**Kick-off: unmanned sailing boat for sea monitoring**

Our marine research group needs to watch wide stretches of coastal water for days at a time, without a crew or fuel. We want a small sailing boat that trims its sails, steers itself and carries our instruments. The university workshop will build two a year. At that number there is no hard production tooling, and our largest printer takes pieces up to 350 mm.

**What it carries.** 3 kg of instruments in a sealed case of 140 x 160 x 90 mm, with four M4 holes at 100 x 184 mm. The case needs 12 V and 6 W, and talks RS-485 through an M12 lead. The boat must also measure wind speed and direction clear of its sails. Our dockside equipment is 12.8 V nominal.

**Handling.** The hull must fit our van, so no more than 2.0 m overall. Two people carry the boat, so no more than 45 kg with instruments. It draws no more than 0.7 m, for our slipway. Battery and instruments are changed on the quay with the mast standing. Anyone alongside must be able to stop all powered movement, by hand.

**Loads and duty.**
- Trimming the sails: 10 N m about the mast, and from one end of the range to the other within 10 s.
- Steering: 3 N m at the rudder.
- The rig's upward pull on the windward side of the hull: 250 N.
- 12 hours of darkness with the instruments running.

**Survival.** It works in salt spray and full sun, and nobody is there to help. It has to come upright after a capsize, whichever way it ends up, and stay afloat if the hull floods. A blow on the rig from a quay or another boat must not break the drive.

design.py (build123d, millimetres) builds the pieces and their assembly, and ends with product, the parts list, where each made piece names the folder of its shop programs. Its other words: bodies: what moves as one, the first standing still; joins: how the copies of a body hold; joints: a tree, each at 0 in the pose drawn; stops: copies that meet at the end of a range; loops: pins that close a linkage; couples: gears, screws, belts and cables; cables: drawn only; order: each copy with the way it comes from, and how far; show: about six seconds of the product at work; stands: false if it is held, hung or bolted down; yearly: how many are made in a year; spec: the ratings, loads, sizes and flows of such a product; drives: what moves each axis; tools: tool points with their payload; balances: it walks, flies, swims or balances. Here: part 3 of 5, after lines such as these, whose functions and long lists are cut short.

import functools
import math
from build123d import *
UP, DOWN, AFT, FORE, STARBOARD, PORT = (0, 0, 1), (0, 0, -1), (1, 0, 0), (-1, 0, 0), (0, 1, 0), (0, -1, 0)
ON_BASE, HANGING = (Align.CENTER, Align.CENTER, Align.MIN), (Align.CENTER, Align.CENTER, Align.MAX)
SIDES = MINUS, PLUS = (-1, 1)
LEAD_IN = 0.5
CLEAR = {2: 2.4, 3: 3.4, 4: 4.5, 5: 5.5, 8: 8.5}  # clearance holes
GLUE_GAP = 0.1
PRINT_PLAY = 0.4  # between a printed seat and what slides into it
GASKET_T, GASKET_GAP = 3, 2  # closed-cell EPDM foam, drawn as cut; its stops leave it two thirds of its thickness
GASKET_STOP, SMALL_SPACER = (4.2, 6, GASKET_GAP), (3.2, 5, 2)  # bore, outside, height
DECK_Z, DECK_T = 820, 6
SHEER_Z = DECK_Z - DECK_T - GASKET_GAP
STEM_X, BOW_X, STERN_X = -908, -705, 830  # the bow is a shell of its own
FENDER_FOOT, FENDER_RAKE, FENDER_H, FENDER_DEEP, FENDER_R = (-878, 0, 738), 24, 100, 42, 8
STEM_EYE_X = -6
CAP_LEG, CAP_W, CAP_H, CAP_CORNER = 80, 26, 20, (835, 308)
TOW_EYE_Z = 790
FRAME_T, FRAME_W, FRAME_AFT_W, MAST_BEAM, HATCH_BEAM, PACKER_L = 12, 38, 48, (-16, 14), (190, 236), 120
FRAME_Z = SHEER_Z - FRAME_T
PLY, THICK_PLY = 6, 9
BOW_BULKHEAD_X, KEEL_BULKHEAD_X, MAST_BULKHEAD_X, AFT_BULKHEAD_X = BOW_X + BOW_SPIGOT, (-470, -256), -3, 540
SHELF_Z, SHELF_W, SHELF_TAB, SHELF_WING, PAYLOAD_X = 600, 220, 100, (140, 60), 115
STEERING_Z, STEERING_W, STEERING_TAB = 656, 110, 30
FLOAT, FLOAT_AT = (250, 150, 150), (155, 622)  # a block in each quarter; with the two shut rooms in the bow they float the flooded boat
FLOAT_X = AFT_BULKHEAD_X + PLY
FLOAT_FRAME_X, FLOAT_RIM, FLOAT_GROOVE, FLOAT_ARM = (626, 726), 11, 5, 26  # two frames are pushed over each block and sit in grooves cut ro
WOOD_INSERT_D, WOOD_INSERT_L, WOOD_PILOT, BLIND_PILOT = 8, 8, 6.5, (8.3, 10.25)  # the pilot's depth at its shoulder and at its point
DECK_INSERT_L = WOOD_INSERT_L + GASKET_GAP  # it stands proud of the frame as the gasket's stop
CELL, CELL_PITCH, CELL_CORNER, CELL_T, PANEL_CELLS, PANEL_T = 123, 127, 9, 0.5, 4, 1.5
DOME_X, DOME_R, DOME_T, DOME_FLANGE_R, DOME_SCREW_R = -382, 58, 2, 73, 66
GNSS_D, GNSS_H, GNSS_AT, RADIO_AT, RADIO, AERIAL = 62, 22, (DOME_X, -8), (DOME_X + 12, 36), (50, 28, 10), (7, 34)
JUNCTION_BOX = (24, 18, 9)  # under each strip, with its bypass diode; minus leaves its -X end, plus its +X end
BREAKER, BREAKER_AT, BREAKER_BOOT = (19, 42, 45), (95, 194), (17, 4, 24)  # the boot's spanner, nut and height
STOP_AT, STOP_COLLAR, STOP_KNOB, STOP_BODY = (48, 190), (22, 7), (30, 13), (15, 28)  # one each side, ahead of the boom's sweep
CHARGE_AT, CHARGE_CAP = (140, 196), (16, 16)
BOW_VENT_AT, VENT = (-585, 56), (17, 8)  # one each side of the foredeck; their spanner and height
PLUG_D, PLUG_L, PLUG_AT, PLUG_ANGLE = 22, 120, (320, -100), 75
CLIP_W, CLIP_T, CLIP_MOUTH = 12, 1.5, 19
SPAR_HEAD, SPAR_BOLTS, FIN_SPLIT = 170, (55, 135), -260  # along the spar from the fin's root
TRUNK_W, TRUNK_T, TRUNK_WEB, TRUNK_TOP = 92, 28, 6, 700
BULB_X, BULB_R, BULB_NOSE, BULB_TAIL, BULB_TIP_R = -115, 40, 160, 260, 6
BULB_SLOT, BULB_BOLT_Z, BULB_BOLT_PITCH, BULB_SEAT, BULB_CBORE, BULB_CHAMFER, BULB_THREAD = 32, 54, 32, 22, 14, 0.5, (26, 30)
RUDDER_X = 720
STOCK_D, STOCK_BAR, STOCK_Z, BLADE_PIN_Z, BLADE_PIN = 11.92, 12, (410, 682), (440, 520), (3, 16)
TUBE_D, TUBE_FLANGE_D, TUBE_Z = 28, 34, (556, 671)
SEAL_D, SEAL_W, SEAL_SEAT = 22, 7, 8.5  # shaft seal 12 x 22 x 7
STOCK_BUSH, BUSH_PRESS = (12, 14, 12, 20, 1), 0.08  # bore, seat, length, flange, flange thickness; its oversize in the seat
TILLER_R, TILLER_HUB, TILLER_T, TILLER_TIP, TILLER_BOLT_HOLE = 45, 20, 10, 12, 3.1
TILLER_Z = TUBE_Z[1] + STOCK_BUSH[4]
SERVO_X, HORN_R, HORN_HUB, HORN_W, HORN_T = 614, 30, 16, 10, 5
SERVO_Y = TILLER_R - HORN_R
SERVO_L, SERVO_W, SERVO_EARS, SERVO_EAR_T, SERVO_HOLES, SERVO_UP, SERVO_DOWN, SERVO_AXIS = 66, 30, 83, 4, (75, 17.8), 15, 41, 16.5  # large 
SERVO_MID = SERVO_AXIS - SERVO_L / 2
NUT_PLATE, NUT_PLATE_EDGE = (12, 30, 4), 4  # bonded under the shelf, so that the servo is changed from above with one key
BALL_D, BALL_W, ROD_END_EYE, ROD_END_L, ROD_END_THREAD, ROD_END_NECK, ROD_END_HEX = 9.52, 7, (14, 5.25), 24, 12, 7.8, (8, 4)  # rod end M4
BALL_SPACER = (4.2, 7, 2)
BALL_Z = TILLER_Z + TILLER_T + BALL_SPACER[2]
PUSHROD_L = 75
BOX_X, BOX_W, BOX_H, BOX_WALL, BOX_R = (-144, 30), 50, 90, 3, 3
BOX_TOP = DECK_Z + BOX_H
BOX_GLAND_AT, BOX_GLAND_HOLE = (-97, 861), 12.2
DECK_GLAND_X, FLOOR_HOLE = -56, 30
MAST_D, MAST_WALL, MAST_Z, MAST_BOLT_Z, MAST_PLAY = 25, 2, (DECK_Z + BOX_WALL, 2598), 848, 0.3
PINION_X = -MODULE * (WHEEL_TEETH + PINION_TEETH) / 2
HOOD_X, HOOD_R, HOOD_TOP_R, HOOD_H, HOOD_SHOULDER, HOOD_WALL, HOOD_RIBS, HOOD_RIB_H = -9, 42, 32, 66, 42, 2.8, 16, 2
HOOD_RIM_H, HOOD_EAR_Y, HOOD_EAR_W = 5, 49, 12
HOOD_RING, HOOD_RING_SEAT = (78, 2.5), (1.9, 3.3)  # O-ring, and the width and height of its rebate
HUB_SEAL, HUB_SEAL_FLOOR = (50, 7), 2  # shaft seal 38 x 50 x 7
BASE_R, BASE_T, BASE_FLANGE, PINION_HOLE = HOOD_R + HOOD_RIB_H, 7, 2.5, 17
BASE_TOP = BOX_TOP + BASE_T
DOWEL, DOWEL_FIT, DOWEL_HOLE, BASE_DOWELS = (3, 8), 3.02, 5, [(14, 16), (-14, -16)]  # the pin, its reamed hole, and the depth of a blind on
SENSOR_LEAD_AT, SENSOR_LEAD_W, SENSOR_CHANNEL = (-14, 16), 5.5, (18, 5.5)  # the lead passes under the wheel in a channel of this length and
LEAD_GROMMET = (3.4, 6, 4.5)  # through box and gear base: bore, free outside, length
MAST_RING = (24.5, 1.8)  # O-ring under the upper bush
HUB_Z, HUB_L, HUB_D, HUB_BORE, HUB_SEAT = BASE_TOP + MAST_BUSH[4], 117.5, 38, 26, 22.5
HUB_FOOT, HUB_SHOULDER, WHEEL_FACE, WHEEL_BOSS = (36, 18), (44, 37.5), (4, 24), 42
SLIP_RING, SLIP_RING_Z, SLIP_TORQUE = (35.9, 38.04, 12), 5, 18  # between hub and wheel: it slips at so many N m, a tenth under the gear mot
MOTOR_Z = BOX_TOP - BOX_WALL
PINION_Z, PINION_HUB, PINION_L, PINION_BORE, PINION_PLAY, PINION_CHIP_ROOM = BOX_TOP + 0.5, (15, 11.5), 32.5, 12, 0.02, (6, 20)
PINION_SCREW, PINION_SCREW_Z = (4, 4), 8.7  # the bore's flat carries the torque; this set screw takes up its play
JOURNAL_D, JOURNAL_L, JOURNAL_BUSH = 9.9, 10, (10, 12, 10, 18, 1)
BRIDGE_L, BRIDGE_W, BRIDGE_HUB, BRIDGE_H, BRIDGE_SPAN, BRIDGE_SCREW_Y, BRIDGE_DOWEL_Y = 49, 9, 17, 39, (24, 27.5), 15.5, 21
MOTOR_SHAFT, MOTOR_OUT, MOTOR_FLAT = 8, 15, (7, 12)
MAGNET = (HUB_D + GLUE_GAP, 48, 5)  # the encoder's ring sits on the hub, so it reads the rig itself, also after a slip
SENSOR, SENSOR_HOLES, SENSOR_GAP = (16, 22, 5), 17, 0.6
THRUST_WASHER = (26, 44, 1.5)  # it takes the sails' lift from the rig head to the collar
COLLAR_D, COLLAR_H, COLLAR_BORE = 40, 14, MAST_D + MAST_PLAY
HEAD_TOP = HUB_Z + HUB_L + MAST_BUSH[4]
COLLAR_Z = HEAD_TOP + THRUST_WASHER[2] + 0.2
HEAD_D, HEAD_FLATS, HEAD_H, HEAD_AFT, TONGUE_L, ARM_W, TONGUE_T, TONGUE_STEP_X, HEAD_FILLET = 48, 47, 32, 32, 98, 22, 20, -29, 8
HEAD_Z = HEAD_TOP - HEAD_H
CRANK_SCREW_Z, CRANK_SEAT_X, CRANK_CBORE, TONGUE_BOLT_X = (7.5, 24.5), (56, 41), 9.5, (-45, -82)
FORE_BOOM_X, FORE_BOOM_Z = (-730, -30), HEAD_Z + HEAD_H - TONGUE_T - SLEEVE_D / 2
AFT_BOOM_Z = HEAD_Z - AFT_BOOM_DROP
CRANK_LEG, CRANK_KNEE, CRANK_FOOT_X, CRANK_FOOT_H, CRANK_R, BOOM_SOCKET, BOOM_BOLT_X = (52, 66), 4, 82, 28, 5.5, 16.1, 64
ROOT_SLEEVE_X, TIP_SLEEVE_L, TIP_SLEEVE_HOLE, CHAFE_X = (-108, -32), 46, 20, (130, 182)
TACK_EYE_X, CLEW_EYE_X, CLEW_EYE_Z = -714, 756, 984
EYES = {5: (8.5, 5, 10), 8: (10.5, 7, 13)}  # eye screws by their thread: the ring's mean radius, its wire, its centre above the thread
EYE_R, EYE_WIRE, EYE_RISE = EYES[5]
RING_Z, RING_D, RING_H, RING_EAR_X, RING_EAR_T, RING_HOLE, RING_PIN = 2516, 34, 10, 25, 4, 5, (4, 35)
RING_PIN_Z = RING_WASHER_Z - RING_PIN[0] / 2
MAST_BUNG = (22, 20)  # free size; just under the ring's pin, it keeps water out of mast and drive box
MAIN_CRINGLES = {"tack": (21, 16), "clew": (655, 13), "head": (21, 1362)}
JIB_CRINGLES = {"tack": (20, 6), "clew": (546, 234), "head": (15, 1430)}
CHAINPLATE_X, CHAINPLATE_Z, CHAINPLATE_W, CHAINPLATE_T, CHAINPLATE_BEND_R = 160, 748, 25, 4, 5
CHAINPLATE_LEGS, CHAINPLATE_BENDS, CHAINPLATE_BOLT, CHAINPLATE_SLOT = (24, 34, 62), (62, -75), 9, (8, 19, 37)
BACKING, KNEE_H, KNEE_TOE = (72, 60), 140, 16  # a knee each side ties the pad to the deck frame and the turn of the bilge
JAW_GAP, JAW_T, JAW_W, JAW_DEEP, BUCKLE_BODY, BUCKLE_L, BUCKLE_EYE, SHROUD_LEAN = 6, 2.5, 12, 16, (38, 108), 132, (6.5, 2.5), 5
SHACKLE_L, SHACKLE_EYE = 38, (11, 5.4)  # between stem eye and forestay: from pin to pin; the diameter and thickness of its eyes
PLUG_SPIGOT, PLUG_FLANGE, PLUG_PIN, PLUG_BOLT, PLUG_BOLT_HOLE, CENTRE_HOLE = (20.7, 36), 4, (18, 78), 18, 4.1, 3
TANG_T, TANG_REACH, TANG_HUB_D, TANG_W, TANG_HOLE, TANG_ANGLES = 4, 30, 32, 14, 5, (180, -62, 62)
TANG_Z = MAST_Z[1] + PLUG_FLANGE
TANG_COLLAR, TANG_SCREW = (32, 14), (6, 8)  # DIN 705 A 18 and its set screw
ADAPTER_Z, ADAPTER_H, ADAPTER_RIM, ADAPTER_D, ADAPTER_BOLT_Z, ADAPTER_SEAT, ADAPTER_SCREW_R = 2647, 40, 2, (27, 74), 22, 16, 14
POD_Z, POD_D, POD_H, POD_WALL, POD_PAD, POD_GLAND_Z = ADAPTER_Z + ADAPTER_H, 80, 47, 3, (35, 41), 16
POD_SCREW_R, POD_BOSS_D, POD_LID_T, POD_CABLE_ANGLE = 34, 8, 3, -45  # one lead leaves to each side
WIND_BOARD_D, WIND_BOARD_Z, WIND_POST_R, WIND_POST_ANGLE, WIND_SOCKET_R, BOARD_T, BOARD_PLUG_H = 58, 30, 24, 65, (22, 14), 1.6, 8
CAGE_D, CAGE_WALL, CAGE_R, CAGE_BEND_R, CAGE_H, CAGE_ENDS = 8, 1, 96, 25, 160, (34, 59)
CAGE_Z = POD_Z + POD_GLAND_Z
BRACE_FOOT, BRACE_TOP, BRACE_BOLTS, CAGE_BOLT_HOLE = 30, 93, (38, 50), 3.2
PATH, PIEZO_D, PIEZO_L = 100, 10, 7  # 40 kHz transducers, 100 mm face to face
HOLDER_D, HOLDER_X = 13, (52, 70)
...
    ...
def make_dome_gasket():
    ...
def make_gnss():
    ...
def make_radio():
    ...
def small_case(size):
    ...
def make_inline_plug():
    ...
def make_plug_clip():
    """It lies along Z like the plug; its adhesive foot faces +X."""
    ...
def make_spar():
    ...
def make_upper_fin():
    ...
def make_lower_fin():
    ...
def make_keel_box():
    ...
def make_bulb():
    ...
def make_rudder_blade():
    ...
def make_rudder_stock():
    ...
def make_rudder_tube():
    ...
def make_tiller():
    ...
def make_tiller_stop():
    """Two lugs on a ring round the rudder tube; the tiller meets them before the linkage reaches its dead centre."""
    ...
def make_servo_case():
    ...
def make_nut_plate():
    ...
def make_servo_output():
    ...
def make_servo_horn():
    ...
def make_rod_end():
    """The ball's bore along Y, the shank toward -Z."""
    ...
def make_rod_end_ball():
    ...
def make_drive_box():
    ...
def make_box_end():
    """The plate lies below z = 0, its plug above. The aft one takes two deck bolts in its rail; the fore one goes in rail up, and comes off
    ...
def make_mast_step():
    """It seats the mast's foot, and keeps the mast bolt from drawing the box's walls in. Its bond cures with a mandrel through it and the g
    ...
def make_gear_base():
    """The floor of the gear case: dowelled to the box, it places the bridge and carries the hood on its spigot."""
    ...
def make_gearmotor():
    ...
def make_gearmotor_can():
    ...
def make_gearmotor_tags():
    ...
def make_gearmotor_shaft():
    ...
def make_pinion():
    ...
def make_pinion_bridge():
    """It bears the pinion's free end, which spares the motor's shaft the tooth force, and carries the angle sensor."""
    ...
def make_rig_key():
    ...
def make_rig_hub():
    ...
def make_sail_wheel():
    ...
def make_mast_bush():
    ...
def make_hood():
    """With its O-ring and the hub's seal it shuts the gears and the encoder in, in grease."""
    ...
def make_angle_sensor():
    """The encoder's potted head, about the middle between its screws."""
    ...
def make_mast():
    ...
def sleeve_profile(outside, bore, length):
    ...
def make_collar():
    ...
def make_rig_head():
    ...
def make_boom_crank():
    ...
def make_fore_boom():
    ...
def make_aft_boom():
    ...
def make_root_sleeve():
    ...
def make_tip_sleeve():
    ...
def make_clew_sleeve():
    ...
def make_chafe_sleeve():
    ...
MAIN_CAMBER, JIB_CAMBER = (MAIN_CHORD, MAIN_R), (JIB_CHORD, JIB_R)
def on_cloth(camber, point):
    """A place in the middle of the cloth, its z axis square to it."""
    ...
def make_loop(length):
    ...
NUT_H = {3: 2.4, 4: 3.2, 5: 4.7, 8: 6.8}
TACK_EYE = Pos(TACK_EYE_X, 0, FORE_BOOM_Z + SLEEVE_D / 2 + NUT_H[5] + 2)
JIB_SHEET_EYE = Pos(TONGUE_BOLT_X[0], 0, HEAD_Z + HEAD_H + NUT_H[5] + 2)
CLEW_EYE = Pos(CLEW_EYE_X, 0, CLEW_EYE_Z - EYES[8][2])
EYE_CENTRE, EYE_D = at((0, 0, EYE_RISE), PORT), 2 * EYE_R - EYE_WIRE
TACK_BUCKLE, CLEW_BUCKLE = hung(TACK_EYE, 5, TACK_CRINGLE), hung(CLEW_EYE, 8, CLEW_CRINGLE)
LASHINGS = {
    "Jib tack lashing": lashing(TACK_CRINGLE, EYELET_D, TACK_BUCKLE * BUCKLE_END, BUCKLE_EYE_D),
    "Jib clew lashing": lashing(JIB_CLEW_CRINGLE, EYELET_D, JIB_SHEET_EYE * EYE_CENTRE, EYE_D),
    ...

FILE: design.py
# ================================================================ standing rigging
def make_chainplate():
    with BuildPart() as plate:
        add(swept(chainplate_corners(), CHAINPLATE_BEND_R + CHAINPLATE_T / 2, Face.make_rect(CHAINPLATE_W, CHAINPLATE_T)))
        with BuildSketch(Plane(CHAINPLATE_EYE)):  # the round end
            Rectangle(CHAINPLATE_W, 2 * CHAINPLATE_W, align=(Align.MIN, Align.CENTER))
            Circle(CHAINPLATE_W / 2, mode=Mode.SUBTRACT)
        extrude(amount=CHAINPLATE_T, both=True, mode=Mode.SUBTRACT)
        with BuildSketch(Plane(CHAINPLATE_TOP)):
            with Locations((sum(CHAINPLATE_SLOT[1:]) / 2, 0)):
                SlotCenterToCenter(CHAINPLATE_SLOT[2] - CHAINPLATE_SLOT[1], CHAINPLATE_SLOT[0])
        extrude(amount=CHAINPLATE_T, both=True, mode=Mode.SUBTRACT)
        add(holes([CHAINPLATE_EYE, Pos(CHAINPLATE_BOLT, 0)], CLEAR[5], 4 * CHAINPLATE_T), mode=Mode.SUBTRACT)
    return plate.part


def make_backing_pad():
    with BuildPart() as pad:
        with BuildSketch():
            RectangleRounded(*BACKING, 8)
        extrude(amount=THICK_PLY)
        with Locations((0, 0, THICK_PLY)):
            Hole(CLEAR[5] / 2)
    return pad.part


def make_turnbuckle(gap=JAW_GAP, body=BUCKLE_BODY, length=BUCKLE_L):
    """Jaw and eye, M5: the jaw's pin lies along Y at the origin, the eye is up Z."""
    # its body turns on both rods to tension the stay and is wired when set; drawn as one solid
    low, high = body
    with BuildPart() as buckle:
        with BuildSketch(Plane.XZ):
            with Locations((0, (JAW_DEEP + 5 - JAW_W / 2) / 2)):
                RectangleRounded(JAW_W, JAW_DEEP + 5 + JAW_W / 2, 5)
            Circle(2.6, mode=Mode.SUBTRACT)
        extrude(amount=gap / 2 + JAW_T, both=True)
        with Locations((0, 0, JAW_DEEP)):
            Box(2 * JAW_W, gap, 2 * JAW_DEEP, align=HANGING, mode=Mode.SUBTRACT)
        with BuildSketch(Plane.XZ):
            with Locations((0, (low + high) / 2)):
                SlotOverall(high - low, 15, rotation=90)
                SlotOverall(high - low - 18, 8, rotation=90, mode=Mode.SUBTRACT)
        extrude(amount=4, both=True)
        for first, last in ((JAW_DEEP + 2, low + 18), (high - 18, length - 6)):
            with Locations((0, 0, first)):
                Cylinder(2.2, last - first, align=ON_BASE)
        with Locations(at((0, 0, length), PORT)):
            Torus(*BUCKLE_EYE)
    return buckle.part


def make_shackle():
    """Long and narrow: its bolt lies along Y at the origin, its bow is up Z."""
    r = (JAW_GAP + SHACKLE_EYE[1]) / 2
    shoulder = SHACKLE_L + EYE_WIRE - r
    with BuildPart() as shackle:
        with BuildLine(Plane.YZ) as path:
            Line((-r, 0), (-r, shoulder))
            ThreePointArc((-r, shoulder), (0, shoulder + r), (r, shoulder))
            Line((r, shoulder), (r, 0))
        with BuildSketch():
            with Locations((0, -r)):
                Circle(EYE_WIRE / 2)
        sweep(path=path.wire())
        with Locations(*[at((0, side * r, 0), PORT) for side in SIDES]):
            Cylinder(SHACKLE_EYE[0] / 2, SHACKLE_EYE[1])
            Cylinder(2.6, SHACKLE_EYE[1], mode=Mode.SUBTRACT)
    return shackle.part


def plug_profile():
    spigot, rim, pin, c = PLUG_SPIGOT[0] / 2, MAST_D / 2, PLUG_PIN[0] / 2 - 0.04, LEAD_IN
    top = PLUG_FLANGE + PLUG_PIN[1]
    return [(0, -PLUG_SPIGOT[1]), (spigot - c, -PLUG_SPIGOT[1]), (spigot, c - PLUG_SPIGOT[1]), (spigot, 0), (rim, 0), (rim, PLUG_FLANGE), (pin, PLUG_FLANGE), (pin, top - c), (pin - c, top), (0, top)]


PLUG_HOLES = (-PLUG_BOLT, ADAPTER_Z + ADAPTER_BOLT_Z - MAST_Z[1])


def make_masthead_plug():
    with BuildPart() as plug:
        add(turned(*plug_profile()))
        with Locations((0, 0, PLUG_FLANGE + PLUG_PIN[1])):
            Cone(0, CENTRE_HOLE * math.tan(math.radians(30)), CENTRE_HOLE, align=HANGING, mode=Mode.SUBTRACT)
        add(holes([at((0, 0, z), PORT) for z in PLUG_HOLES], PLUG_BOLT_HOLE, 2 * MAST_D), mode=Mode.SUBTRACT)
    return plug.part


def make_stay_tang():
    with BuildPart() as tang:
        with BuildSketch():
            Circle(TANG_HUB_D / 2)
            for angle in TANG_ANGLES:
                with Locations(polar(TANG_REACH / 2, angle)):
                    SlotCenterToCenter(TANG_REACH, TANG_W, rotation=angle)
            Circle(PLUG_PIN[0] / 2 + 0.15, mode=Mode.SUBTRACT)
            with Locations(*[polar(TANG_REACH, angle) for angle in TANG_ANGLES]):
                Circle(TANG_HOLE / 2, mode=Mode.SUBTRACT)
        extrude(amount=TANG_T)
    return tang.part


def make_tang_collar():
    with BuildPart() as collar:
        add(turned(*sleeve_profile(TANG_COLLAR[0], PLUG_PIN[0], TANG_COLLAR[1])))
        add(holes([at((TANG_COLLAR[0] / 2, 0, TANG_COLLAR[1] / 2), AFT)], TANG_SCREW[0], TANG_COLLAR[0] / 2, centred=False), mode=Mode.SUBTRACT)  # M6
    return collar.part


# ================================================================ anemometer
def make_adapter():
    with BuildPart() as adapter:
        add(turned((0, 0), (ADAPTER_D[0] / 2, 0), (ADAPTER_D[1] / 2, ADAPTER_H - ADAPTER_RIM), (ADAPTER_D[1] / 2, ADAPTER_H), (0, ADAPTER_H)))
        r = (PLUG_PIN[0] + PRINT_PLAY) / 2
        add(turned((0, 0), (r + LEAD_IN, 0), (r, LEAD_IN), (r, TANG_Z + PLUG_PIN[1] - ADAPTER_Z), (0, TANG_Z + PLUG_PIN[1] - ADAPTER_Z)), mode=Mode.SUBTRACT)
        add(holes([at((0, 0, ADAPTER_BOLT_Z), PORT)], CLEAR[4], ADAPTER_D[1]), mode=Mode.SUBTRACT)
        add(holes([at((0, side * ADAPTER_SEAT, ADAPTER_BOLT_Z), (0, -side, 0)) for side in SIDES], 12, ADAPTER_D[1], centred=False), mode=Mode.SUBTRACT)
        with Locations(*[(x, y, ADAPTER_H) for x, y in ADAPTER_SCREWS]):
            Hole(TAPPING_PILOT[2.9] / 2, 12)
    return adapter.part


def make_pod():
    r = POD_D / 2
    with BuildPart() as pod:
        Cylinder(r, POD_H, align=ON_BASE)
        with Locations((0, 0, POD_H)):
            Hole(r - POD_WALL, POD_H - POD_WALL)
        for port, size in zip(POD_PORTS, (16, 16, 16, 16, 12, 12)):
            with Locations(port):
                Cylinder(GLANDS[size][0] / 2 + 1.5, POD_PAD[1] - POD_PAD[0], align=HANGING)
                Cylinder(size / 2 + 0.15, 20, mode=Mode.SUBTRACT)
        with Locations(*[(x, y, POD_H - 13) for x, y in POD_SCREWS]):
            Cylinder(POD_BOSS_D / 2, 13, align=ON_BASE)
            Cone(0.5, POD_BOSS_D / 2, 7, align=HANGING)
        with Locations(*[(x, y, POD_H) for x, y in POD_SCREWS]):
            Hole(TAPPING_PILOT[2.9] / 2, 11)
        with Locations(*[(x, y, 0) for x, y in WIND_POSTS]):
            Cylinder(3, WIND_BOARD_Z, align=ON_BASE)
        with Locations(*[(x, y, WIND_BOARD_Z) for x, y in WIND_POSTS]):
            Hole(TAPPING_PILOT[2.2] / 2, 8)
        with Locations(*[(x, y, POD_WALL) for x, y in ADAPTER_SCREWS]):
            Hole(CLEAR[3] / 2)
    return pod.part


def pod_cover(thickness, screw_hole, window_r=0):
    with BuildPart() as cover:
        with BuildSketch():
            Circle(POD_D / 2)
            if window_r:
                Circle(window_r, mode=Mode.SUBTRACT)
            with Locations(*POD_SCREWS):
                Circle(screw_hole / 2, mode=Mode.SUBTRACT)
        extrude(amount=thickness)
    return cover.part


def make_pod_lid():
    return pod_cover(POD_LID_T, CLEAR[3])


def make_pod_gasket():
    return pod_cover(GASKET_T, SMALL_SPACER[1], POD_SCREW_R - POD_BOSS_D / 2 - 2)


def make_wind_board():
    with BuildPart() as board:
        with BuildSketch():
            Circle(WIND_BOARD_D / 2)
            with Locations(*WIND_POSTS):
                Circle(1.35, mode=Mode.SUBTRACT)
        extrude(amount=BOARD_T)
    return board.part


ARM_CORNERS = [(CAGE_ENDS[0], 0), (CAGE_R, 0), (CAGE_R, CAGE_H), (CAGE_ENDS[1], CAGE_H)]


def make_cage_arm():
    with BuildPart() as arm:
        add(swept(ARM_CORNERS, CAGE_BEND_R, ring_section(CAGE_D, CAGE_WALL)))
        add(holes([at((CAGE_R, 0, z), AFT) for z in BRACE_BOLTS], CAGE_BOLT_HOLE, 2 * CAGE_D), mode=Mode.SUBTRACT)
        add(holes([Pos(DRAIN_X, 0)], DRAIN_D, CAGE_D, centred=False), mode=Mode.SUBTRACT)  # rain that gets in at the bolts drains outside the pod
    return arm.part


def brace_corners(top):
    r = CAGE_R - CAGE_D
    return [(-r, BRACE_FOOT), (-r, top), (r, top), (r, BRACE_FOOT)]


def cage_brace(top):
    with BuildPart() as brace:
        add(swept(brace_corners(top), CAGE_BEND_R, ring_section(CAGE_D, CAGE_WALL)))
        add(holes([at((0, 0, z), AFT) for z in BRACE_BOLTS], CAGE_BOLT_HOLE, 2 * CAGE_R) + holes([Pos(0, 0, top)], CAGE_BOLT_HOLE, 2 * CAGE_D), mode=Mode.SUBTRACT)
    return brace.part


def make_lower_brace():
    return cage_brace(BRACE_TOP)


def make_upper_brace():
    return cage_brace(BRACE_TOP + CAGE_D)


def holder_profile():
    r, can, tube, length, c = HOLDER_D / 2, (PIEZO_D + PRINT_PLAY) / 2, (CAGE_D + PRINT_PLAY) / 2, HOLDER_X[1] - HOLDER_X[0], 0.3
    seat = PATH / 2 + PIEZO_L - HOLDER_X[0]
    return [(can + c, 0), (r - c, 0), (r, c), (r, length - 7), (r - 1.3, length), (tube + c, length), (tube, length - c), (tube, seat), (can, seat), (can, c)]


def make_holder():
    return turned(*holder_profile())


def make_transducer():
    with BuildPart() as can:
        Cylinder(PIEZO_D / 2, PIEZO_L, align=ON_BASE)
        chamfer(can.edges().sort_by(Axis.Z)[0], 0.4)
    return can.part


# ================================================================ supply and control
def make_battery():
    with BuildPart() as battery:
        Box(*BATTERY, align=ON_BASE)
        fillet(battery.edges().filter_by(Axis.Z) + battery.faces().sort_by(Axis.Z)[-1].edges(), 3)
        with Locations(*[(TERMINAL_AT[0], side * TERMINAL_AT[1], BATTERY[2]) for side in SIDES]):
            Box(6.3, 0.8, 9, align=ON_BASE)  # 6.3 mm blade terminals
    return battery.part


def make_battery_chock():
    with BuildPart() as chock:
        with BuildSketch():
            RectangleRounded(BATTERY[1] + 2 * CHOCK_W, 3 * CHOCK_W, 5, align=(Align.CENTER, Align.MAX))
            with Locations((0, -CHOCK_W)):
                Rectangle(BATTERY[1] + 0.4, 3 * CHOCK_W, align=(Align.CENTER, Align.MAX), mode=Mode.SUBTRACT)
        extrude(amount=THICK_PLY)
    return chock.part


def strap_corners():
    side, top = BATTERY[1] / 2 + STRAP_T / 2 + 0.5, BATTERY[2] + GASKET_GAP + STRAP_T / 2
    half = [(BATTERY[1] / 2 + STRAP_FOOT, STRAP_T / 2), (side, STRAP_T / 2), (side, top)]
    return [(-x, z) for x, z in half] + half[::-1]


def make_battery_strap():
    with BuildPart() as strap:
        add(swept(strap_corners(), STRAP_BEND_R + STRAP_T / 2, Face.make_rect(STRAP_W, STRAP_T)))
        add(holes([Pos(y, 0) for _, y in STRAP_SCREWS], CLEAR[4], 4 * STRAP_T), mode=Mode.SUBTRACT)
    return strap.part


def make_strap_pad():
    with BuildPart() as pad:
        Box(BATTERY[1] - 2 * CHOCK_W, STRAP_W, GASKET_T, align=ON_BASE)
    return pad.part


def make_breaker():
    """It hangs under the deck by its threaded neck; the toggle in the boot isn't drawn"""
    with BuildPart() as breaker:
        with Locations((0, 0, -BREAKER[2])):
            add(small_case(BREAKER))
        Cylinder(6, DECK_T + BREAKER_BOOT[1], align=ON_BASE)  # M12 x 0.75
        with Locations(*[(0, side * BREAKER[1] / 3, -BREAKER[2]) for side in SIDES]):
            Box(6.3, 0.8, 9, align=HANGING)  # 6.3 mm blade terminals
    return breaker.part


def make_breaker_boot():
    spanner, nut, height = BREAKER_BOOT
    with BuildPart() as boot:
        add(hexagon(spanner, nut, 12))
        add(turned((6, nut), (spanner / 2 - 0.5, nut), (spanner / 2 - 1, 2 * nut), (3.5, height / 2), (3.5, height - 1), (2.5, height), (0, height), (0, nut + 2), (6, nut + 2)))
    return boot.part


def make_stop_switch():
    """Its collar seats on the deck at z = 0, over a thread M16."""
    (collar, rise), (body, deep) = STOP_COLLAR, STOP_BODY
    return turned((0, -deep), (body / 2 - 0.5, -deep), (body / 2 - 0.5, -GLAND_THREAD), (8, -GLAND_THREAD), (8, 0), (collar / 2, 0), (collar / 2, rise - 1), (collar / 2 - 1, rise), (0, rise))


def make_stop_knob():
    r, height = STOP_KNOB[0] / 2, STOP_KNOB[1]
    with BuildPart() as knob:
        add(turned((0, 0), (r / 2, 0), (r / 2, 4), (r, 5), (r, height), (0, height)))
        fillet(knob.faces().sort_by(Axis.Z)[-1].edges(), 5)
    return knob.part


def make_charge_socket():
    """Fitted from above, with its cap screwed on."""
    (flange, seat), (cap, height), tail, r = SOCKET_FLANGE, CHARGE_CAP, SOCKET_TAIL[0] / 2, PANEL_SOCKET / 2
    return turned((0, -GLAND_THREAD - 4), (tail, -GLAND_THREAD - 4), (tail, -GLAND_THREAD), (r, -GLAND_THREAD), (r, 0), (flange / 2, 0), (flange / 2, seat), (cap / 2, seat), (cap / 2, height - 1), (cap / 2 - 1, height), (0, height))


def make_panel_socket():
    """Fitted from inside, with its short lead and board plug on; its flange seats at z = 0."""
    (flange, seat), (tail, deep), r, floor = SOCKET_FLANGE, SOCKET_TAIL, PANEL_SOCKET / 2, GLAND_THREAD - SOCKET_DEEP
    return turned((0, -deep), (tail / 2, -deep), (tail / 2, -seat), (flange / 2, -seat), (flange / 2, 0), (r, 0), (r, GLAND_THREAD), (6, GLAND_THREAD), (6, floor), (0, floor))


def make_lead_plug():
    """Its coupling screw M12 x 1 points to -Z."""
    r, length = LEAD_PLUG[0] / 2, LEAD_PLUG[1]
    return turned((0, 1 - SOCKET_DEEP), (6, 1 - SOCKET_DEEP), (6, 0), (r, 0), (r, 9), (r - 2, 9), (r - 2, 10), (r - 0.5, 10), (r - 0.5, length - 14), (r - 3, length), (0, length))


def case_window():
    with BuildSketch() as window:
        Rectangle(CASE[0] - 2 * CASE_WALL, CASE[1] - 2 * CASE_WALL)
        with Locations(*CASE_CORNERS):
            RectangleRounded(2 * CASE_R - 2, 2 * CASE_R - 2, 3, mode=Mode.SUBTRACT)
    return max(window.faces(), key=lambda face: face.area)


def make_control_case():
    with BuildPart() as case:
        with BuildSketch():
            RectangleRounded(*CASE[:2], CASE_R)
        extrude(amount=CASE[2])
        with BuildSketch(Plane.XY.offset(CASE_FLOOR)):
            add(case_window())
        extrude(amount=CASE[2], mode=Mode.SUBTRACT)
        with BuildSketch():
            with Locations(*[(math.copysign(CASE[0] / 2 + CASE_EAR[0] / 2 - 2, x), y) for x, y in CASE_EARS]):
                RectangleRounded(CASE_EAR[0] + 4, CASE_EAR[1], 3)
            with Locations(*CASE_EARS):
                Circle(CLEAR[4] / 2, mode=Mode.SUBTRACT)
        extrude(amount=CASE_EAR[2])
        with Locations(*[(x, y, 0) for x, y in BOARD_SCREWS]):
            Cylinder(4, MAIN_BOARD_Z, align=ON_BASE)
        with Locations(*[(x, y, MAIN_BOARD_Z) for x, y in BOARD_SCREWS]):
            Hole(2, 7)  # heat-set inserts M3
        with Locations(*[(x, y, CASE[2]) for x, y in CASE_CORNERS]):
            Hole(2.5, 10)  # heat-set inserts M4
        add(holes(CASE_PORTS, PANEL_SOCKET + 0.3, 3 * CASE_WALL), mode=Mode.SUBTRACT)  # panel sockets M16
    return case.part


def case_cover(thickness, window):
    with BuildPart() as cover:
        with BuildSketch():
            RectangleRounded(*CASE[:2], CASE_R)
            if window:
                add(case_window(), mode=Mode.SUBTRACT)
            with Locations(*CASE_CORNERS):
                Circle((GASKET_STOP[1] if window else CLEAR[4]) / 2, mode=Mode.SUBTRACT)
        extrude(amount=thickness)
    return cover.part


def make_case_lid():
    return case_cover(CASE_LID_T, False)


def make_case_gasket():
    return case_cover(GASKET_T, True)


def make_main_board():
    with BuildPart() as board:
        with BuildSketch():
            Rectangle(*MAIN_BOARD)
            with Locations(*BOARD_SCREWS):
                Circle(1.6, mode=Mode.SUBTRACT)
        extrude(amount=BOARD_T)
    return board.part


def make_payload():
    """The instruments in their sealed case; its lead leaves by a gland on the port side."""
    with BuildPart() as payload:
        add(small_case(PAYLOAD))
        with BuildSketch():
            RectangleRounded(PAYLOAD[0], PAYLOAD_FOOT[0], 5)
            with GridLocations(2 * PAYLOAD_HOLES[0], 2 * PAYLOAD_HOLES[1], 2, 2):
                Circle(CLEAR[4] / 2, mode=Mode.SUBTRACT)
        extrude(amount=PAYLOAD_FOOT[1])
        with Locations(at((0, -PAYLOAD[1] / 2, CASE_PORT_Z), PORT)):
            Cylinder(GLANDS[12][0] / 2, GLANDS[12][1], align=ON_BASE)
    return payload.part


def make_charger():
    with BuildPart() as charger:
        add(small_case(CHARGER))
        with BuildSketch():
            RectangleRounded(CHARGER[0], CHARGER_HOLES + 14, 3)
            with GridLocations(0, CHARGER_HOLES, 1, 2):
                Circle(CLEAR[4] / 2, mode=Mode.SUBTRACT)
        extrude(amount=CHARGER_FOOT)
        with Locations((0, 0, CHARGER[2])):
            with GridLocations(7, 0, 5, 1):
                Box(3, CHARGER[1], 5, align=HANGING, mode=Mode.SUBTRACT)  # cooling ribs
    return charger.part


# ================================================================ standard parts
CAP_HEAD, HEX_KEY, SPANNER = {2: 3.8, 3: 5.5, 4: 7, 5: 8.5, 8: 13}, {2: 1.5, 3: 2.5, 4: 3, 5: 4, 8: 6}, {3: 5.5, 4: 7, 5: 8, 8: 13}
BUTTON_HEAD, NYLOC_H = {4: (7.6, 2.2, 2.5), 5: (9.5, 2.75, 3)}, {3: 4, 4: 5, 5: 6.2, 8: 9.2}
SEALING_WASHER = {4: (4.3, 12, 1.5), 5: (5.3, 14, 1.5), 8: (8.4, 16, 2)}  # steel and its bonded rubber as one ring, as squeezed
WASHER, LARGE_WASHER, PAN_HEAD = {4: (4.3, 9, 0.8), 5: (5.3, 10, 1)}, {5: (5.3, 15, 1.2)}, {2.2: (4.2, 1.8), 2.9: (5.5, 2.4)}


def shank(d, length):
    return [(0, -length), (0.39 * d, -length), (d / 2, 0.12 * d - length), (d / 2, 0)]


def socketed(body, top, key, depth):
    with BuildPart() as screw:
        add(body)
        with BuildSketch(Plane.XY.offset(top)):
            RegularPolygon(key / 2, 6, major_radius=False)
        extrude(amount=-depth, mode=Mode.SUBTRACT)
    return screw.part


@functools.cache
def make_cap_screw(d, length):
    r = CAP_HEAD[d] / 2
    return socketed(turned(*shank(d, length), (r, 0), (r, 0.9 * d), (r - 0.1 * d, d), (0, d)), d, HEX_KEY[d], 0.55 * d)


@functools.cache
def make_button_screw(d, length):
    across, height, key = BUTTON_HEAD[d]
    return socketed(turned(*shank(d, length), (across / 2, 0), (across / 2, 0.15 * height), (0.42 * across, 0.55 * height), (0.22 * across, height), (0, height)), height, key, 0.6 * height)


@functools.cache
def make_set_screw(d, length):
    return socketed(turned(*shank(d, length), (0, 0)), 0, d / 2, 0.45 * d)


@functools.cache
def make_tapping_screw(d, length):
    across, height = PAN_HEAD[d]
    with BuildPart() as screw:
        add(turned((0, -length), (0.1 * d, -length), (d / 2, 0.8 * d - length), (d / 2, 0), (across / 2, 0), (across / 2, 0.58 * height), (0.33 * across, height), (0, height)))
        with Locations(Pos(0, 0, height), Pos(0, 0, height) * Rot(0, 0, 90)):
            Box(0.5 * across, 0.12 * across, height, mode=Mode.SUBTRACT)
    return screw.part


def hexagon(spanner, height, bore, crown=0):
    with BuildPart() as nut:
        with BuildSketch():
            RegularPolygon(spanner / 2, 6, major_radius=False)
        extrude(amount=height)
        if crown:
            Cylinder(0.46 * spanner, crown, align=ON_BASE)
        Cylinder(bore / 2, 4 * height, mode=Mode.SUBTRACT)
    return nut.part


@functools.cache
def make_nut(d):
    return hexagon(SPANNER[d], NUT_H[d], d)


@functools.cache
def make_nyloc(d):
    return hexagon(SPANNER[d], NUT_H[d], d, NYLOC_H[d])


@functools.cache
def make_ring(bore, outside, height):
    """A washer, spacer or sleeve, standing on z = 0."""
    with BuildPart() as ring:
        Cylinder(outside / 2, height, align=ON_BASE)
        Cylinder(bore / 2, height, align=ON_BASE, mode=Mode.SUBTRACT)
    return ring.part


@functools.cache
def make_insert(d, length, outside=None):
    r = (outside or d + 1) / 2
    return turned((d / 2, 0), (r, 0), (r, -length), (d / 2, -length))


@functools.cache
def make_pin(d, length):
    c = 0.1 * d
    return turned((0, 0), (d / 2 - c, 0), (d / 2, c), (d / 2, length - c), (d / 2 - c, length), (0, length))


@functools.cache
def make_spring_pin(d, length):
    """As it sits in a hole of its size, about its middle."""
    with BuildPart() as pin:
        Cylinder(d / 2, length)
        chamfer(pin.edges().filter_by(GeomType.CIRCLE), 0.2 * d, 0.1 * d)
        Cylinder(0.3 * d, length, mode=Mode.SUBTRACT)
        with Locations((0, -d / 2)):
            Box(0.12 * d, d, length, mode=Mode.SUBTRACT)
    return pin.part


def make_rod(d, length):
    return turned(*shank(d, length), (0, 0))


@functools.cache
def make_eye_screw(length, d=5):
    ring_r, wire, rise = EYES[d]
    with BuildPart() as screw:
        add(turned(*shank(d, length)[:-1], (d / 2, -0.5), (wire / 2 - 0.3, 0), (wire / 2 - 0.3, 0.4 * d), (0, 0.4 * d)))
        with Locations(at((0, 0, rise), PORT)):
            Torus(ring_r, wire / 2)
    return screw.part


def bush_profile(bore, seat, length, flange, flange_t):
    """A bush as it is before pressing: its bore is larger by the oversize, and closes to its size in the seat."""
    low, r, b = flange_t - length, (seat + BUSH_PRESS) / 2, (bore + BUSH_PRESS) / 2
    return [(b, low), (r - 0.4, low), (r, low + 0.8), (r, 0), (flange / 2, 0), (flange / 2, flange_t), (b + 0.3, flange_t), (b, flange_t - 0.3)]


@functools.cache
def make_bush(*sizes):
    return turned(*bush_profile(*sizes))


def make_shaft_seal(shaft, outside, width):
    r, rim = shaft / 2, outside / 2
    return turned((rim - 0.4, 0), (rim, 0.7), (rim, width - 0.7), (rim - 0.4, width), (rim - 1.6, width), (rim - 1.6, 2), (r + 2.1, 2), (r + 2.5, width - 1), (r + 1.6, width - 0.4), (r, 5), (r + 1.5, 2), (r + 1.5, 0))


def make_o_ring(bore, cord):
    with BuildPart() as ring:
        Torus((bore + cord) / 2, cord / 2)
    return ring.part


@functools.cache
def make_gland(size):
    """Body and dome nut as tightened; the thread points to -Z."""
    spanner, height, bore = GLANDS[size]
    r = 0.48 * spanner
    with BuildPart() as gland:
        add(turned((bore / 2, -GLAND_THREAD), (size / 2, -GLAND_THREAD), (size / 2, 0), (r, 0), (r, 0.75 * height), (0.85 * r, 0.92 * height), (bore / 2, height)))
        add(hexagon(spanner, 5, size))
        with Locations((0, 0, 6.5)):
            add(hexagon(spanner, 8, size))
    return gland.part


def make_vent():
    """A membrane under its cap lets air pass and keeps water out; the thread points to -Z."""
    spanner, height = VENT
    with BuildPart() as vent:
        add(turned((3, -GLAND_THREAD), (6, -GLAND_THREAD), (6, 0), (spanner / 2 - 1, 0), (spanner / 2 - 1, height - 1), (spanner / 2 - 2, height), (0, height), (0, height - 2), (3, height - 2)))
        add(hexagon(spanner, height / 2, 12))
    return vent.part


def make_gland_seal():
    """The rubber sleeve that the dome nut squeezes onto a cage arm."""
    return make_ring(CAGE_D - 0.5, GLANDS[16][2], 12)


@functools.cache
def make_gland_nut(size):
    return hexagon(GLANDS[size][0], GLAND_NUT_T, size)


FLIP = Rot(180, 0, 0)
ATHWART = Rot(0, 0, -90)
CASE_AT = Pos(CASE_X, 0, SHELF_Z) * ATHWART
SOCKET_SEATS = [CASE_AT * port * Pos(0, 0, -CASE_WALL) for port in CASE_PORTS]
POWER_SEATS, SERVO_SEAT = [SOCKET_SEATS[k] for k in POWER_PORTS], SOCKET_SEATS[SERVO_PORT]
SIGNAL_SEATS = [seat for k, seat in enumerate(SOCKET_SEATS) if k not in (*POWER_PORTS, SERVO_PORT)]
POD = Pos(0, 0, POD_Z)
CAGE = [Pos(0, 0, CAGE_Z) * turn for turn in QUARTERS]
RUDDER = Pos(RUDDER_X, 0, 0)
SERVO = Pos(SERVO_X, SERVO_Y, STEERING_Z)
MOTOR = Pos(PINION_X, 0, MOTOR_Z)
PINION = Pos(PINION_X, 0, PINION_Z) * Rot(0, 0, PINION_TURN)
BOX_PORTS = [at((BOX_GLAND_AT[0], side * BOX_W / 2, BOX_GLAND_AT[1]), (0, side, 0)) for side in SIDES]
BRIDGE = Pos(PINION_X, 0, BASE_TOP)
HUB = RIG * Pos(0, 0, HUB_Z)
LINK_PINS = [Vector(SERVO_X, SERVO_Y + HORN_R, BALL_Z + BALL_W / 2), Vector(RUDDER_X, TILLER_R, BALL_Z + BALL_W / 2)]
LINK_WAY = (LINK_PINS[1] - LINK_PINS[0]).normalized()
ROD_ENDS = [Plane(pin, x_dir=Vector(UP).cross(LINK_WAY * side), z_dir=LINK_WAY * side).location for pin, side in zip(LINK_PINS, SIDES)]
STEM_EYE = FENDER * Pos(STEM_EYE_X, 0, FENDER_H + WASHER[5][2] + NUT_H[5] + 1)
SHACKLE = STEM_EYE * Pos(0, 0, EYE_RISE + EYE_D / 2 - 2.5)
BUCKLES = [SHACKLE * Pos(0, 0, SHACKLE_L) * QUARTERS[1]] + [plate * CHAINPLATE_EYE * Rot(0, 0, -side * SHROUD_LEAN) * Plane((0, 0, 0), x_dir=STARBOARD, z_dir=AFT).location for plate, side in zip(CHAINPLATES, SIDES)]
SAIL_BUCKLES = [RIG * TACK_BUCKLE, RIG * CLEW_BUCKLE]
INLINE_PLUG = Pos(*PLUG_AT, DECK_Z + PANEL_T + CELL_T + CLIP_T + PLUG_D / 2) * Rot(0, 0, PLUG_ANGLE) * Rot(0, 90, 0)
CRINGLES = [RIG * sail * on_cloth(camber, point) for sail, camber, points in ((MAIN, MAIN_CAMBER, MAIN_CRINGLES), (JIB, JIB_CAMBER, JIB_CRINGLES)) for point in points.values()]


def upright(x):
    return Plane.YZ.offset(x).location


def both_quarters(x):
    """The places of a frame to starboard and, turned round, to port."""
    return [Pos(x + PLY, 0) * QUARTERS[2] * upright(0), upright(x)]


def along_boom(x, z, way):
    """The place of a sleeve, with its cross holes upright."""
    return RIG * Plane((x, 0, z), x_dir=UP, z_dir=way).location


def tied(name):
    return LASHINGS[name][0] * make_loop(LASHINGS[name][1])


def copies(piece, places):
    return [place * piece for place in places]


if __name__ == "__main__":
    assembly = Compound(children=[
        Location() * make_hull(),  # Hull-1
        Location() * make_bow(),  # Bow-1
        Location() * make_quarter_tape(),  # Quarter tape-1
        Location() * make_stern_tape(),  # Stern tape-1
        Location() * make_stem_tape(),  # Stem tape-1
        FENDER * make_fender(),  # Fender-1
        Location() * make_port_rail(),  # Port rail-1
        Location() * make_starboard_rail(),  # Starboard rail-1
        *copies(make_corner_cap(), [Pos(CAP_CORNER[0], side * CAP_CORNER[1], SHEER_Z + GLUE_GAP) * Rot(0, 0, 45 * (side - 1)) for side in SIDES]),  # Corner cap
        Pos(STERN_X, 0, SHEER_Z) * make_transom_strip(),  # Transom strip-1
        upright(STERN_X - PLY) * make_transom(),  # Transom-1
        upright(STERN_X - PLY - FRAME_T) * make_transom_cleat(),  # Transom cleat-1
        *copies(make_shroud_knee(), KNEES),  # Shroud knee
        *copies(make_float(), [Pos(FLOAT_X, side * FLOAT_AT[0], FLOAT_AT[1]) for side in SIDES]),  # Buoyancy block
        *copies(make_fore_float_frame(), both_quarters(FLOAT_FRAME_X[0])),  # Fore float frame
        *copies(make_aft_float_frame(), both_quarters(FLOAT_FRAME_X[1])),  # Aft float frame

        upright(BOW_BULKHEAD_X) * make_bow_bulkhead(),  # Bow bulkhead-1
        upright(KEEL_BULKHEAD_X[0]) * make_fore_keel_bulkhead(),  # Fore keel bulkhead-1
        upright(KEEL_BULKHEAD_X[1]) * make_aft_keel_bulkhead(),  # Aft keel bulkhead-1
        upright(MAST_BULKHEAD_X) * make_mast_bulkhead(),  # Mast bulkhead-1
        upright(AFT_BULKHEAD_X) * make_aft_bulkhead(),  # Aft bulkhead-1
        Pos(0, 0, FRAME_Z) * make_deck_frame(),  # Deck frame-1
        Pos(0, 0, SHELF_Z - THICK_PLY) * make_shelf(),  # Shelf-1
        Pos(0, 0, STEERING_Z - PLY) * make_steering_shelf(),  # Steering shelf-1
        *copies(make_insert(4, WOOD_INSERT_L, WOOD_INSERT_D), [Pos(x, y, SHELF_Z) for x, y in SHELF_INSERTS]),  # Shelf insert
        *copies(make_insert(4, DECK_INSERT_L, WOOD_INSERT_D), [Pos(x, y, SHEER_Z + GASKET_GAP) for x, y in FRAME_INSERTS]),  # Deck insert
        Pos(sum(MAST_BEAM) / 2, 0, SHEER_Z) * make_mast_packer(),  # Mast packer-1
        Plane((STERN_X + WASHER[5][2] + NUT_H[5] + 1, 0, TOW_EYE_Z), x_dir=UP, z_dir=AFT).location * make_eye_screw(25),  # Tow eye screw-1
        at((STERN_X + WASHER[5][2], 0, TOW_EYE_Z), AFT) * make_nut(5),  # Eye nut-1
        *copies(make_ring(*WASHER[5]), [at((STERN_X, 0, TOW_EYE_Z), AFT), at((STERN_X - PLY, 0, TOW_EYE_Z), FORE)]),  # Eye washer
        at((STERN_X - PLY - WASHER[5][2], 0, TOW_EYE_Z), FORE) * make_nyloc(5),  # Eye lock nut-1
        # deck
        Pos(0, 0, SHEER_Z) * make_deck_gasket(),  # Deck gasket-1
        Pos(0, 0, DECK_Z - DECK_T) * make_deck(),  # Deck-1
        Pos(0, 0, DECK_Z - DECK_T) * make_hatch(),  # Hatch-1
        *copies(make_button_screw(4, 16), [Pos(x, y, DECK_Z) for x, y in FRAME_INSERTS]),  # Deck screw
        *copies(make_solar_panel(), PANELS),  # Solar panel
        *copies(make_solar_cell(), [panel * Pos((k - (PANEL_CELLS - 1) / 2) * CELL_PITCH, 0, PANEL_T) for panel in PANELS for k in range(PANEL_CELLS)]),  # Solar cell
        Pos(DOME_X, 0, DECK_Z) * make_dome_gasket(),  # Dome gasket-1
        *copies(make_ring(*GASKET_STOP), [Pos(x, y, DECK_Z) for x, y in DOME_SCREWS]),  # Dome spacer
        Pos(DOME_X, 0, DECK_Z + GASKET_GAP) * make_dome(),  # Dome-1
        *copies(make_ring(*SEALING_WASHER[4]), [Pos(x, y, DECK_Z + GASKET_GAP + DOME_T) for x, y in DOME_SCREWS]),  # Dome washer
        *copies(make_button_screw(4, 20), [Pos(x, y, DECK_Z + GASKET_GAP + DOME_T + SEALING_WASHER[4][2]) for x, y in DOME_SCREWS]),  # Dome screw
        *copies(make_nyloc(4), [at((x, y, DECK_Z - DECK_T), DOWN) for x, y in DOME_SCREWS]),  # Dome nut
        Pos(*GNSS_AT, DECK_Z) * make_gnss(),  # GNSS compass-1
        Pos(*RADIO_AT, DECK_Z - DECK_T) * make_radio(),  # Radio modem-1
        *copies(small_case(JUNCTION_BOX), JUNCTION_BOXES),  # Junction box
        *copies(make_stop_switch(), [Pos(x, y, DECK_Z) for x, y in STOPS]),  # Stop switch
        *copies(make_stop_knob(), [Pos(x, y, DECK_Z + STOP_COLLAR[1]) for x, y in STOPS]),  # Stop knob
        Pos(*CHARGE_AT, DECK_Z) * make_charge_socket(),  # Charge socket-1
        *copies(make_gland_nut(16), [at((x, y, DECK_Z - DECK_T), DOWN) for x, y in (*STOPS, CHARGE_AT)]),  # Panel nut
        Pos(*BREAKER_AT, DECK_Z - DECK_T) * make_breaker(),  # Main breaker-1
        Pos(*BREAKER_AT, DECK_Z) * make_breaker_boot(),  # Breaker boot-1
        INLINE_PLUG * make_inline_plug(),  # Inline plug-1
        INLINE_PLUG * Pos(0, 0, 9) * make_plug_clip(),  # Plug clip-1
        # keel
        Location() * make_keel_box(),  # Keel box-1
        SPAR * make_spar(),  # Keel spar-1
        SPAR * make_upper_fin(),  # Upper fin-1
        SPAR * make_lower_fin(),  # Lower fin-1
        Pos(BULB_X, 0, BULB_R) * make_bulb(),  # Bulb-1
        *copies(make_cap_screw(8, 45), [at((x, -BULB_SEAT, BULB_BOLT_Z), PORT) for x in BULB_BOLTS]),  # Bulb bolt
        *copies(make_cap_screw(8, 45), [SPAR * at((0, -TRUNK_T / 2 - SEALING_WASHER[8][2], z), PORT) for z in SPAR_BOLTS]),  # Keel bolt
        *copies(make_ring(*SEALING_WASHER[8]), [SPAR * at((0, side * TRUNK_T / 2, z), (0, side, 0)) for side in SIDES for z in SPAR_BOLTS]),  # Keel washer
        *copies(make_nyloc(8), [SPAR * at((0, TRUNK_T / 2 + SEALING_WASHER[8][2], z), STARBOARD) for z in SPAR_BOLTS]),  # Keel nut
        # steering
        RUDDER * Pos(0, 0, TUBE_Z[0]) * make_rudder_tube(),  # Rudder tube-1
        *copies(make_bush(*STOCK_BUSH), [RUDDER * Pos(0, 0, TUBE_Z[1]), RUDDER * Pos(0, 0, TUBE_Z[0] + SEAL_SEAT) * FLIP]),  # Stock bush
        RUDDER * Pos(0, 0, TUBE_Z[0] + SEAL_W) * FLIP * make_shaft_seal(STOCK_D, SEAL_D, SEAL_W),  # Stock seal-1
        RUDDER * make_rudder_stock(),  # Rudder stock-1
        RUDDER * make_rudder_blade(),  # Rudder blade-1
        *copies(make_spring_pin(*BLADE_PIN), [RUDDER * at((0, 0, z), PORT) for z in BLADE_PIN_Z]),  # Blade pin
        RUDDER * Pos(0, 0, TILLER_Z) * make_tiller(),  # Tiller-1
        RUDDER * at((TILLER_HUB / 2, 0, TILLER_Z + TILLER_T / 2), AFT) * make_cap_screw(3, 25),  # Tiller bolt-1
        RUDDER * at((-TILLER_HUB / 2, 0, TILLER_Z + TILLER_T / 2), FORE) * make_nyloc(3),  # Tiller nut-1
        RUDDER * Pos(0, 0, STEERING_Z) * make_tiller_stop(),  # Tiller stop-1
        SERVO * make_servo_case(),  # Servo case-1
        SERVO * make_servo_output(),  # Servo output-1
        SERVO * make_servo_horn(),  # Servo horn-1
        Pos(SERVO_X, SERVO_Y, TILLER_Z + TILLER_T) * make_cap_screw(4, 8),  # Horn screw-1
        *copies(make_cap_screw(4, 16), [SERVO * Pos(x, y, SERVO_EAR_T) for x, y in SERVO_SCREWS]),  # Servo screw
        *copies(make_nut_plate(), [SERVO * Pos(SERVO_MID, 0, -PLY - NUT_PLATE[2]) * turn * Pos(SERVO_HOLES[0] / 2, 0) for turn in QUARTERS[::2]]),  # Nut plate
        *copies(make_rod_end(), ROD_ENDS),  # Rod end
        *copies(make_rod_end_ball(), ROD_ENDS),  # Rod end ball
        *copies(make_ring(*BALL_SPACER), [Pos(pin.X, pin.Y, TILLER_Z + TILLER_T) for pin in LINK_PINS]),  # Ball spacer
        *copies(make_cap_screw(4, 14), [Pos(pin.X, pin.Y, BALL_Z + BALL_W) for pin in LINK_PINS]),  # Ball screw
        at((LINK_PINS[0] + LINK_PINS[1] + LINK_WAY * PUSHROD_L) / 2, LINK_WAY) * make_rod(4, PUSHROD_L),  # Pushrod-1
        *copies(make_nut(4), [end * at((0, 0, -ROD_END_L), DOWN) for end in ROD_ENDS]),  # Pushrod nut
        # sail drive
        Pos(0, 0, DECK_Z) * make_drive_box(),  # Drive box-1
        *copies(make_box_end(), [Plane((x, 0, z), x_dir=PORT, z_dir=way).location for x, z, way in zip(BOX_X, (BOX_TOP, DECK_Z), (AFT, FORE))]),  # Box end
        *copies(make_insert(4, 8), [Pos(x, y, BOX_TOP - BOX_WALL) for x, y in END_SCREWS] + [at((x, y, DECK_Z + BOX_WALL), DOWN) for x, y in BOX_BOLTS[2:]]),  # Box insert
        *copies(make_button_screw(4, 10), [Pos(x, y, BOX_TOP) for x, y in END_SCREWS]),  # End screw
        *copies(make_ring(*SEALING_WASHER[4]), [at((x, y, DECK_Z - DECK_T), DOWN) for x, y in BOX_BOLTS]),  # Box washer
        *copies(make_cap_screw(4, 20), [at((x, y, DECK_Z - DECK_T - SEALING_WASHER[4][2]), DOWN) for x, y in BOX_BOLTS]),  # Box bolt
        *copies(make_nyloc(4), [Pos(x, y, DECK_Z + BOX_WALL) for x, y in BOX_BOLTS[:2]]),  # Box nut
        *copies(make_vent(), [Pos(x, y, DECK_Z) for x, y in VENTS]),  # Hull vent
        *copies(make_gland_nut(12), [at((x, y, DECK_Z - DECK_T), DOWN) for x, y in VENTS]),  # Vent nut
        Pos(DECK_GLAND_X, 0, DECK_Z) * make_gland(20),  # Deck gland-1
        at((DECK_GLAND_X, 0, DECK_Z - DECK_T), DOWN) * make_gland_nut(20),  # Gland nut M20-1
        BOX_PORTS[0] * make_gland(12),  # Box gland-1
        BOX_PORTS[1] * make_vent(),  # Box vent-1
        *copies(make_gland_nut(12), [port * Pos(0, 0, -BOX_WALL) * FLIP for port in BOX_PORTS]),  # Box gland nut
        Pos(0, 0, BOX_TOP) * make_gear_base(),  # Gear base-1
        Pos(*SENSOR_LEAD_AT, MOTOR_Z) * make_ring(*LEAD_GROMMET),  # Lead grommet-1
        *copies(make_pin(*DOWEL), [Pos(x, y, MOTOR_Z) for x, y in BASE_DOWELS] + [Pos(x, y, BASE_TOP - DOWEL[1] / 2) for x, y in BRIDGE_DOWELS]),  # Dowel
        MOTOR * make_gearmotor(),  # Gearmotor-1
        MOTOR * make_gearmotor_can(),  # Gearmotor can-1
        MOTOR * make_gearmotor_tags(),  # Gearmotor tags-1
        MOTOR * Rot(0, 0, PINION_TURN) * make_gearmotor_shaft(),  # Gearmotor shaft-1
        *copies(make_ring(*SEALING_WASHER[4]), [Pos(x, y, BOX_TOP) for x, y in MOTOR_SCREWS[:2]]),  # Motor washer
        *copies(make_button_screw(4, 10), [Pos(x, y, BOX_TOP + SEALING_WASHER[4][2]) for x, y in MOTOR_SCREWS[:2]]),  # Motor screw
        *copies(make_ring(*WASHER[4]), [Pos(x, y, BASE_TOP) for x, y in MOTOR_SCREWS[2:]]),  # Base washer
        *copies(make_button_screw(4, 16), [Pos(x, y, BASE_TOP + WASHER[4][2]) for x, y in MOTOR_SCREWS[2:]]),  # Base screw
        PINION * make_pinion(),  # Pinion-1
        PINION * at((MOTOR_FLAT[0] - MOTOR_SHAFT / 2 + PINION_SCREW[1], 0, PINION_SCREW_Z), AFT) * make_set_screw(*PINION_SCREW),  # Pinion screw-1
        HUB * make_rig_hub(),  # Rig hub-1
        HUB * Pos(0, 0, SLIP_RING_Z) * make_ring(*SLIP_RING),  # Tolerance ring-1
        HUB * make_sail_wheel(),  # Sail wheel-1
        HUB * Pos(0, 0, HUB_SHOULDER[1]) * make_ring(*MAGNET),  # Sensor magnet-1
        HUB * Pos(0, 0, HUB_L - HUB_SEAT + MAST_RING[1] / 2) * make_o_ring(*MAST_RING),  # Mast O-ring-1
        HUB * KEY * make_rig_key(),  # Rig key-1
        *copies(make_mast_bush(), [Pos(0, 0, HUB_Z) * FLIP, Pos(0, 0, HUB_Z + HUB_L)]),  # Mast bush
        Pos(0, 0, BOX_TOP) * make_hood(),  # Hood-1
        Pos(HOOD_X, 0, BOX_TOP + BASE_FLANGE + HOOD_RING_SEAT[1] - HOOD_RING[1] / 2) * make_o_ring(*HOOD_RING),  # Hood O-ring-1
        Pos(0, 0, BOX_TOP + HOOD_H - HUB_SEAL[1]) * make_shaft_seal(HUB_D, *HUB_SEAL),  # Hub seal-1
        *copies(make_button_screw(4, 14), [Pos(x, y, BOX_TOP + BASE_FLANGE + HOOD_RIM_H) for x, y in HOOD_SCREWS]),  # Hood screw
        *copies(make_nyloc(4), [at((x, y, BOX_TOP), DOWN) for x, y in HOOD_SCREWS]),  # Hood nut
        BRIDGE * make_pinion_bridge(),  # Pinion bridge-1
        BRIDGE * at((0, 0, BRIDGE_SPAN[1]), DOWN) * make_bush(*JOURNAL_BUSH),  # Pinion bush-1
        *copies(make_cap_screw(4, 45), [Pos(x, y, BASE_TOP + BRIDGE_H) for x, y in BRIDGE_SCREWS]),  # Bridge screw
        BRIDGE * Pos(0, 0, BRIDGE_H) * make_angle_sensor(),  # Angle sensor-1
        *copies(make_cap_screw(2, 10), [BRIDGE * Pos(0, side * SENSOR_HOLES / 2, BRIDGE_H + SENSOR[2]) for side in SIDES]),  # Sensor screw
        Pos(0, 0, MAST_Z[0]) * make_mast_step(),  # Mast step-1
        Location() * make_mast(),  # Mast-1
        Pos(0, 0, RING_PIN_Z - RING_PIN[0] - MAST_BUNG[1]) * make_pin(*MAST_BUNG),  # Mast bung-1
        *copies(make_ring(*SEALING_WASHER[5]), [at((0, side * BOX_W / 2, MAST_BOLT_Z), (0, side, 0)) for side in SIDES]),  # Mast washer
        at((0, -BOX_W / 2 - SEALING_WASHER[5][2], MAST_BOLT_Z), PORT) * make_cap_screw(5, 65),  # Mast bolt-1
        at((0, BOX_W / 2 + SEALING_WASHER[5][2], MAST_BOLT_Z), STARBOARD) * make_nyloc(5),  # Mast nut-1
        Pos(0, 0, HEAD_TOP) * make_ring(*THRUST_WASHER),  # Thrust washer-1
        Pos(0, 0, COLLAR_Z) * make_collar(),  # Collar-1
        at((0, MAST_D / 2 + 8, COLLAR_Z + COLLAR_H / 2), STARBOARD) * make_set_screw(5, 8),  # Collar screw-1
        # rig
        RIG * Pos(0, 0, HEAD_Z) * make_rig_head(),  # Rig head-1
        *copies(make_button_screw(5, 8), [RIG * at((0, side * HEAD_FLATS / 2, HEAD_Z + HEAD_H / 2), (0, side, 0)) for side in SIDES]),  # Head screw
        RIG * Pos(0, 0, HEAD_Z) * make_boom_crank(),  # Boom crank-1
        RIG * at((CRANK_SEAT_X[0], 0, HEAD_Z + CRANK_SCREW_Z[0]), AFT) * make_cap_screw(5, 35),  # Lower crank screw-1
        RIG * at((CRANK_SEAT_X[1], 0, HEAD_Z + CRANK_SCREW_Z[1]), AFT) * make_cap_screw(5, 20),  # Upper crank screw-1
        RIG * Pos(0, 0, FORE_BOOM_Z) * make_fore_boom(),  # Fore boom-1
        RIG * Pos(0, 0, AFT_BOOM_Z) * make_aft_boom(),  # Aft boom-1
        RIG * at((BOOM_BOLT_X, -ARM_W / 2, AFT_BOOM_Z), PORT) * make_cap_screw(4, 30),  # Aft boom bolt-1
        RIG * at((BOOM_BOLT_X, ARM_W / 2, AFT_BOOM_Z), STARBOARD) * make_nyloc(4),  # Aft boom nut-1
        along_boom(ROOT_SLEEVE_X[0], FORE_BOOM_Z, AFT) * make_root_sleeve(),  # Root sleeve-1
        along_boom(TACK_EYE_X - TIP_SLEEVE_HOLE, FORE_BOOM_Z, AFT) * make_tip_sleeve(),  # Tip sleeve-1
        along_boom(CLEW_EYE_X + TIP_SLEEVE_HOLE, AFT_BOOM_Z, FORE) * make_clew_sleeve(),  # Clew sleeve-1
        along_boom(CHAFE_X[0], AFT_BOOM_Z, AFT) * make_chafe_sleeve(),  # Chafe sleeve-1
        RIG * Pos(TONGUE_BOLT_X[1], 0, HEAD_Z + HEAD_H) * make_button_screw(5, 50),  # Fore boom bolt-1
        RIG * TACK_EYE * make_eye_screw(40),  # Tack eye screw-1
        RIG * JIB_SHEET_EYE * make_eye_screw(60),  # Sheet eye screw-1
        RIG * CLEW_EYE * make_eye_screw(80, 8),  # Clew eye screw-1
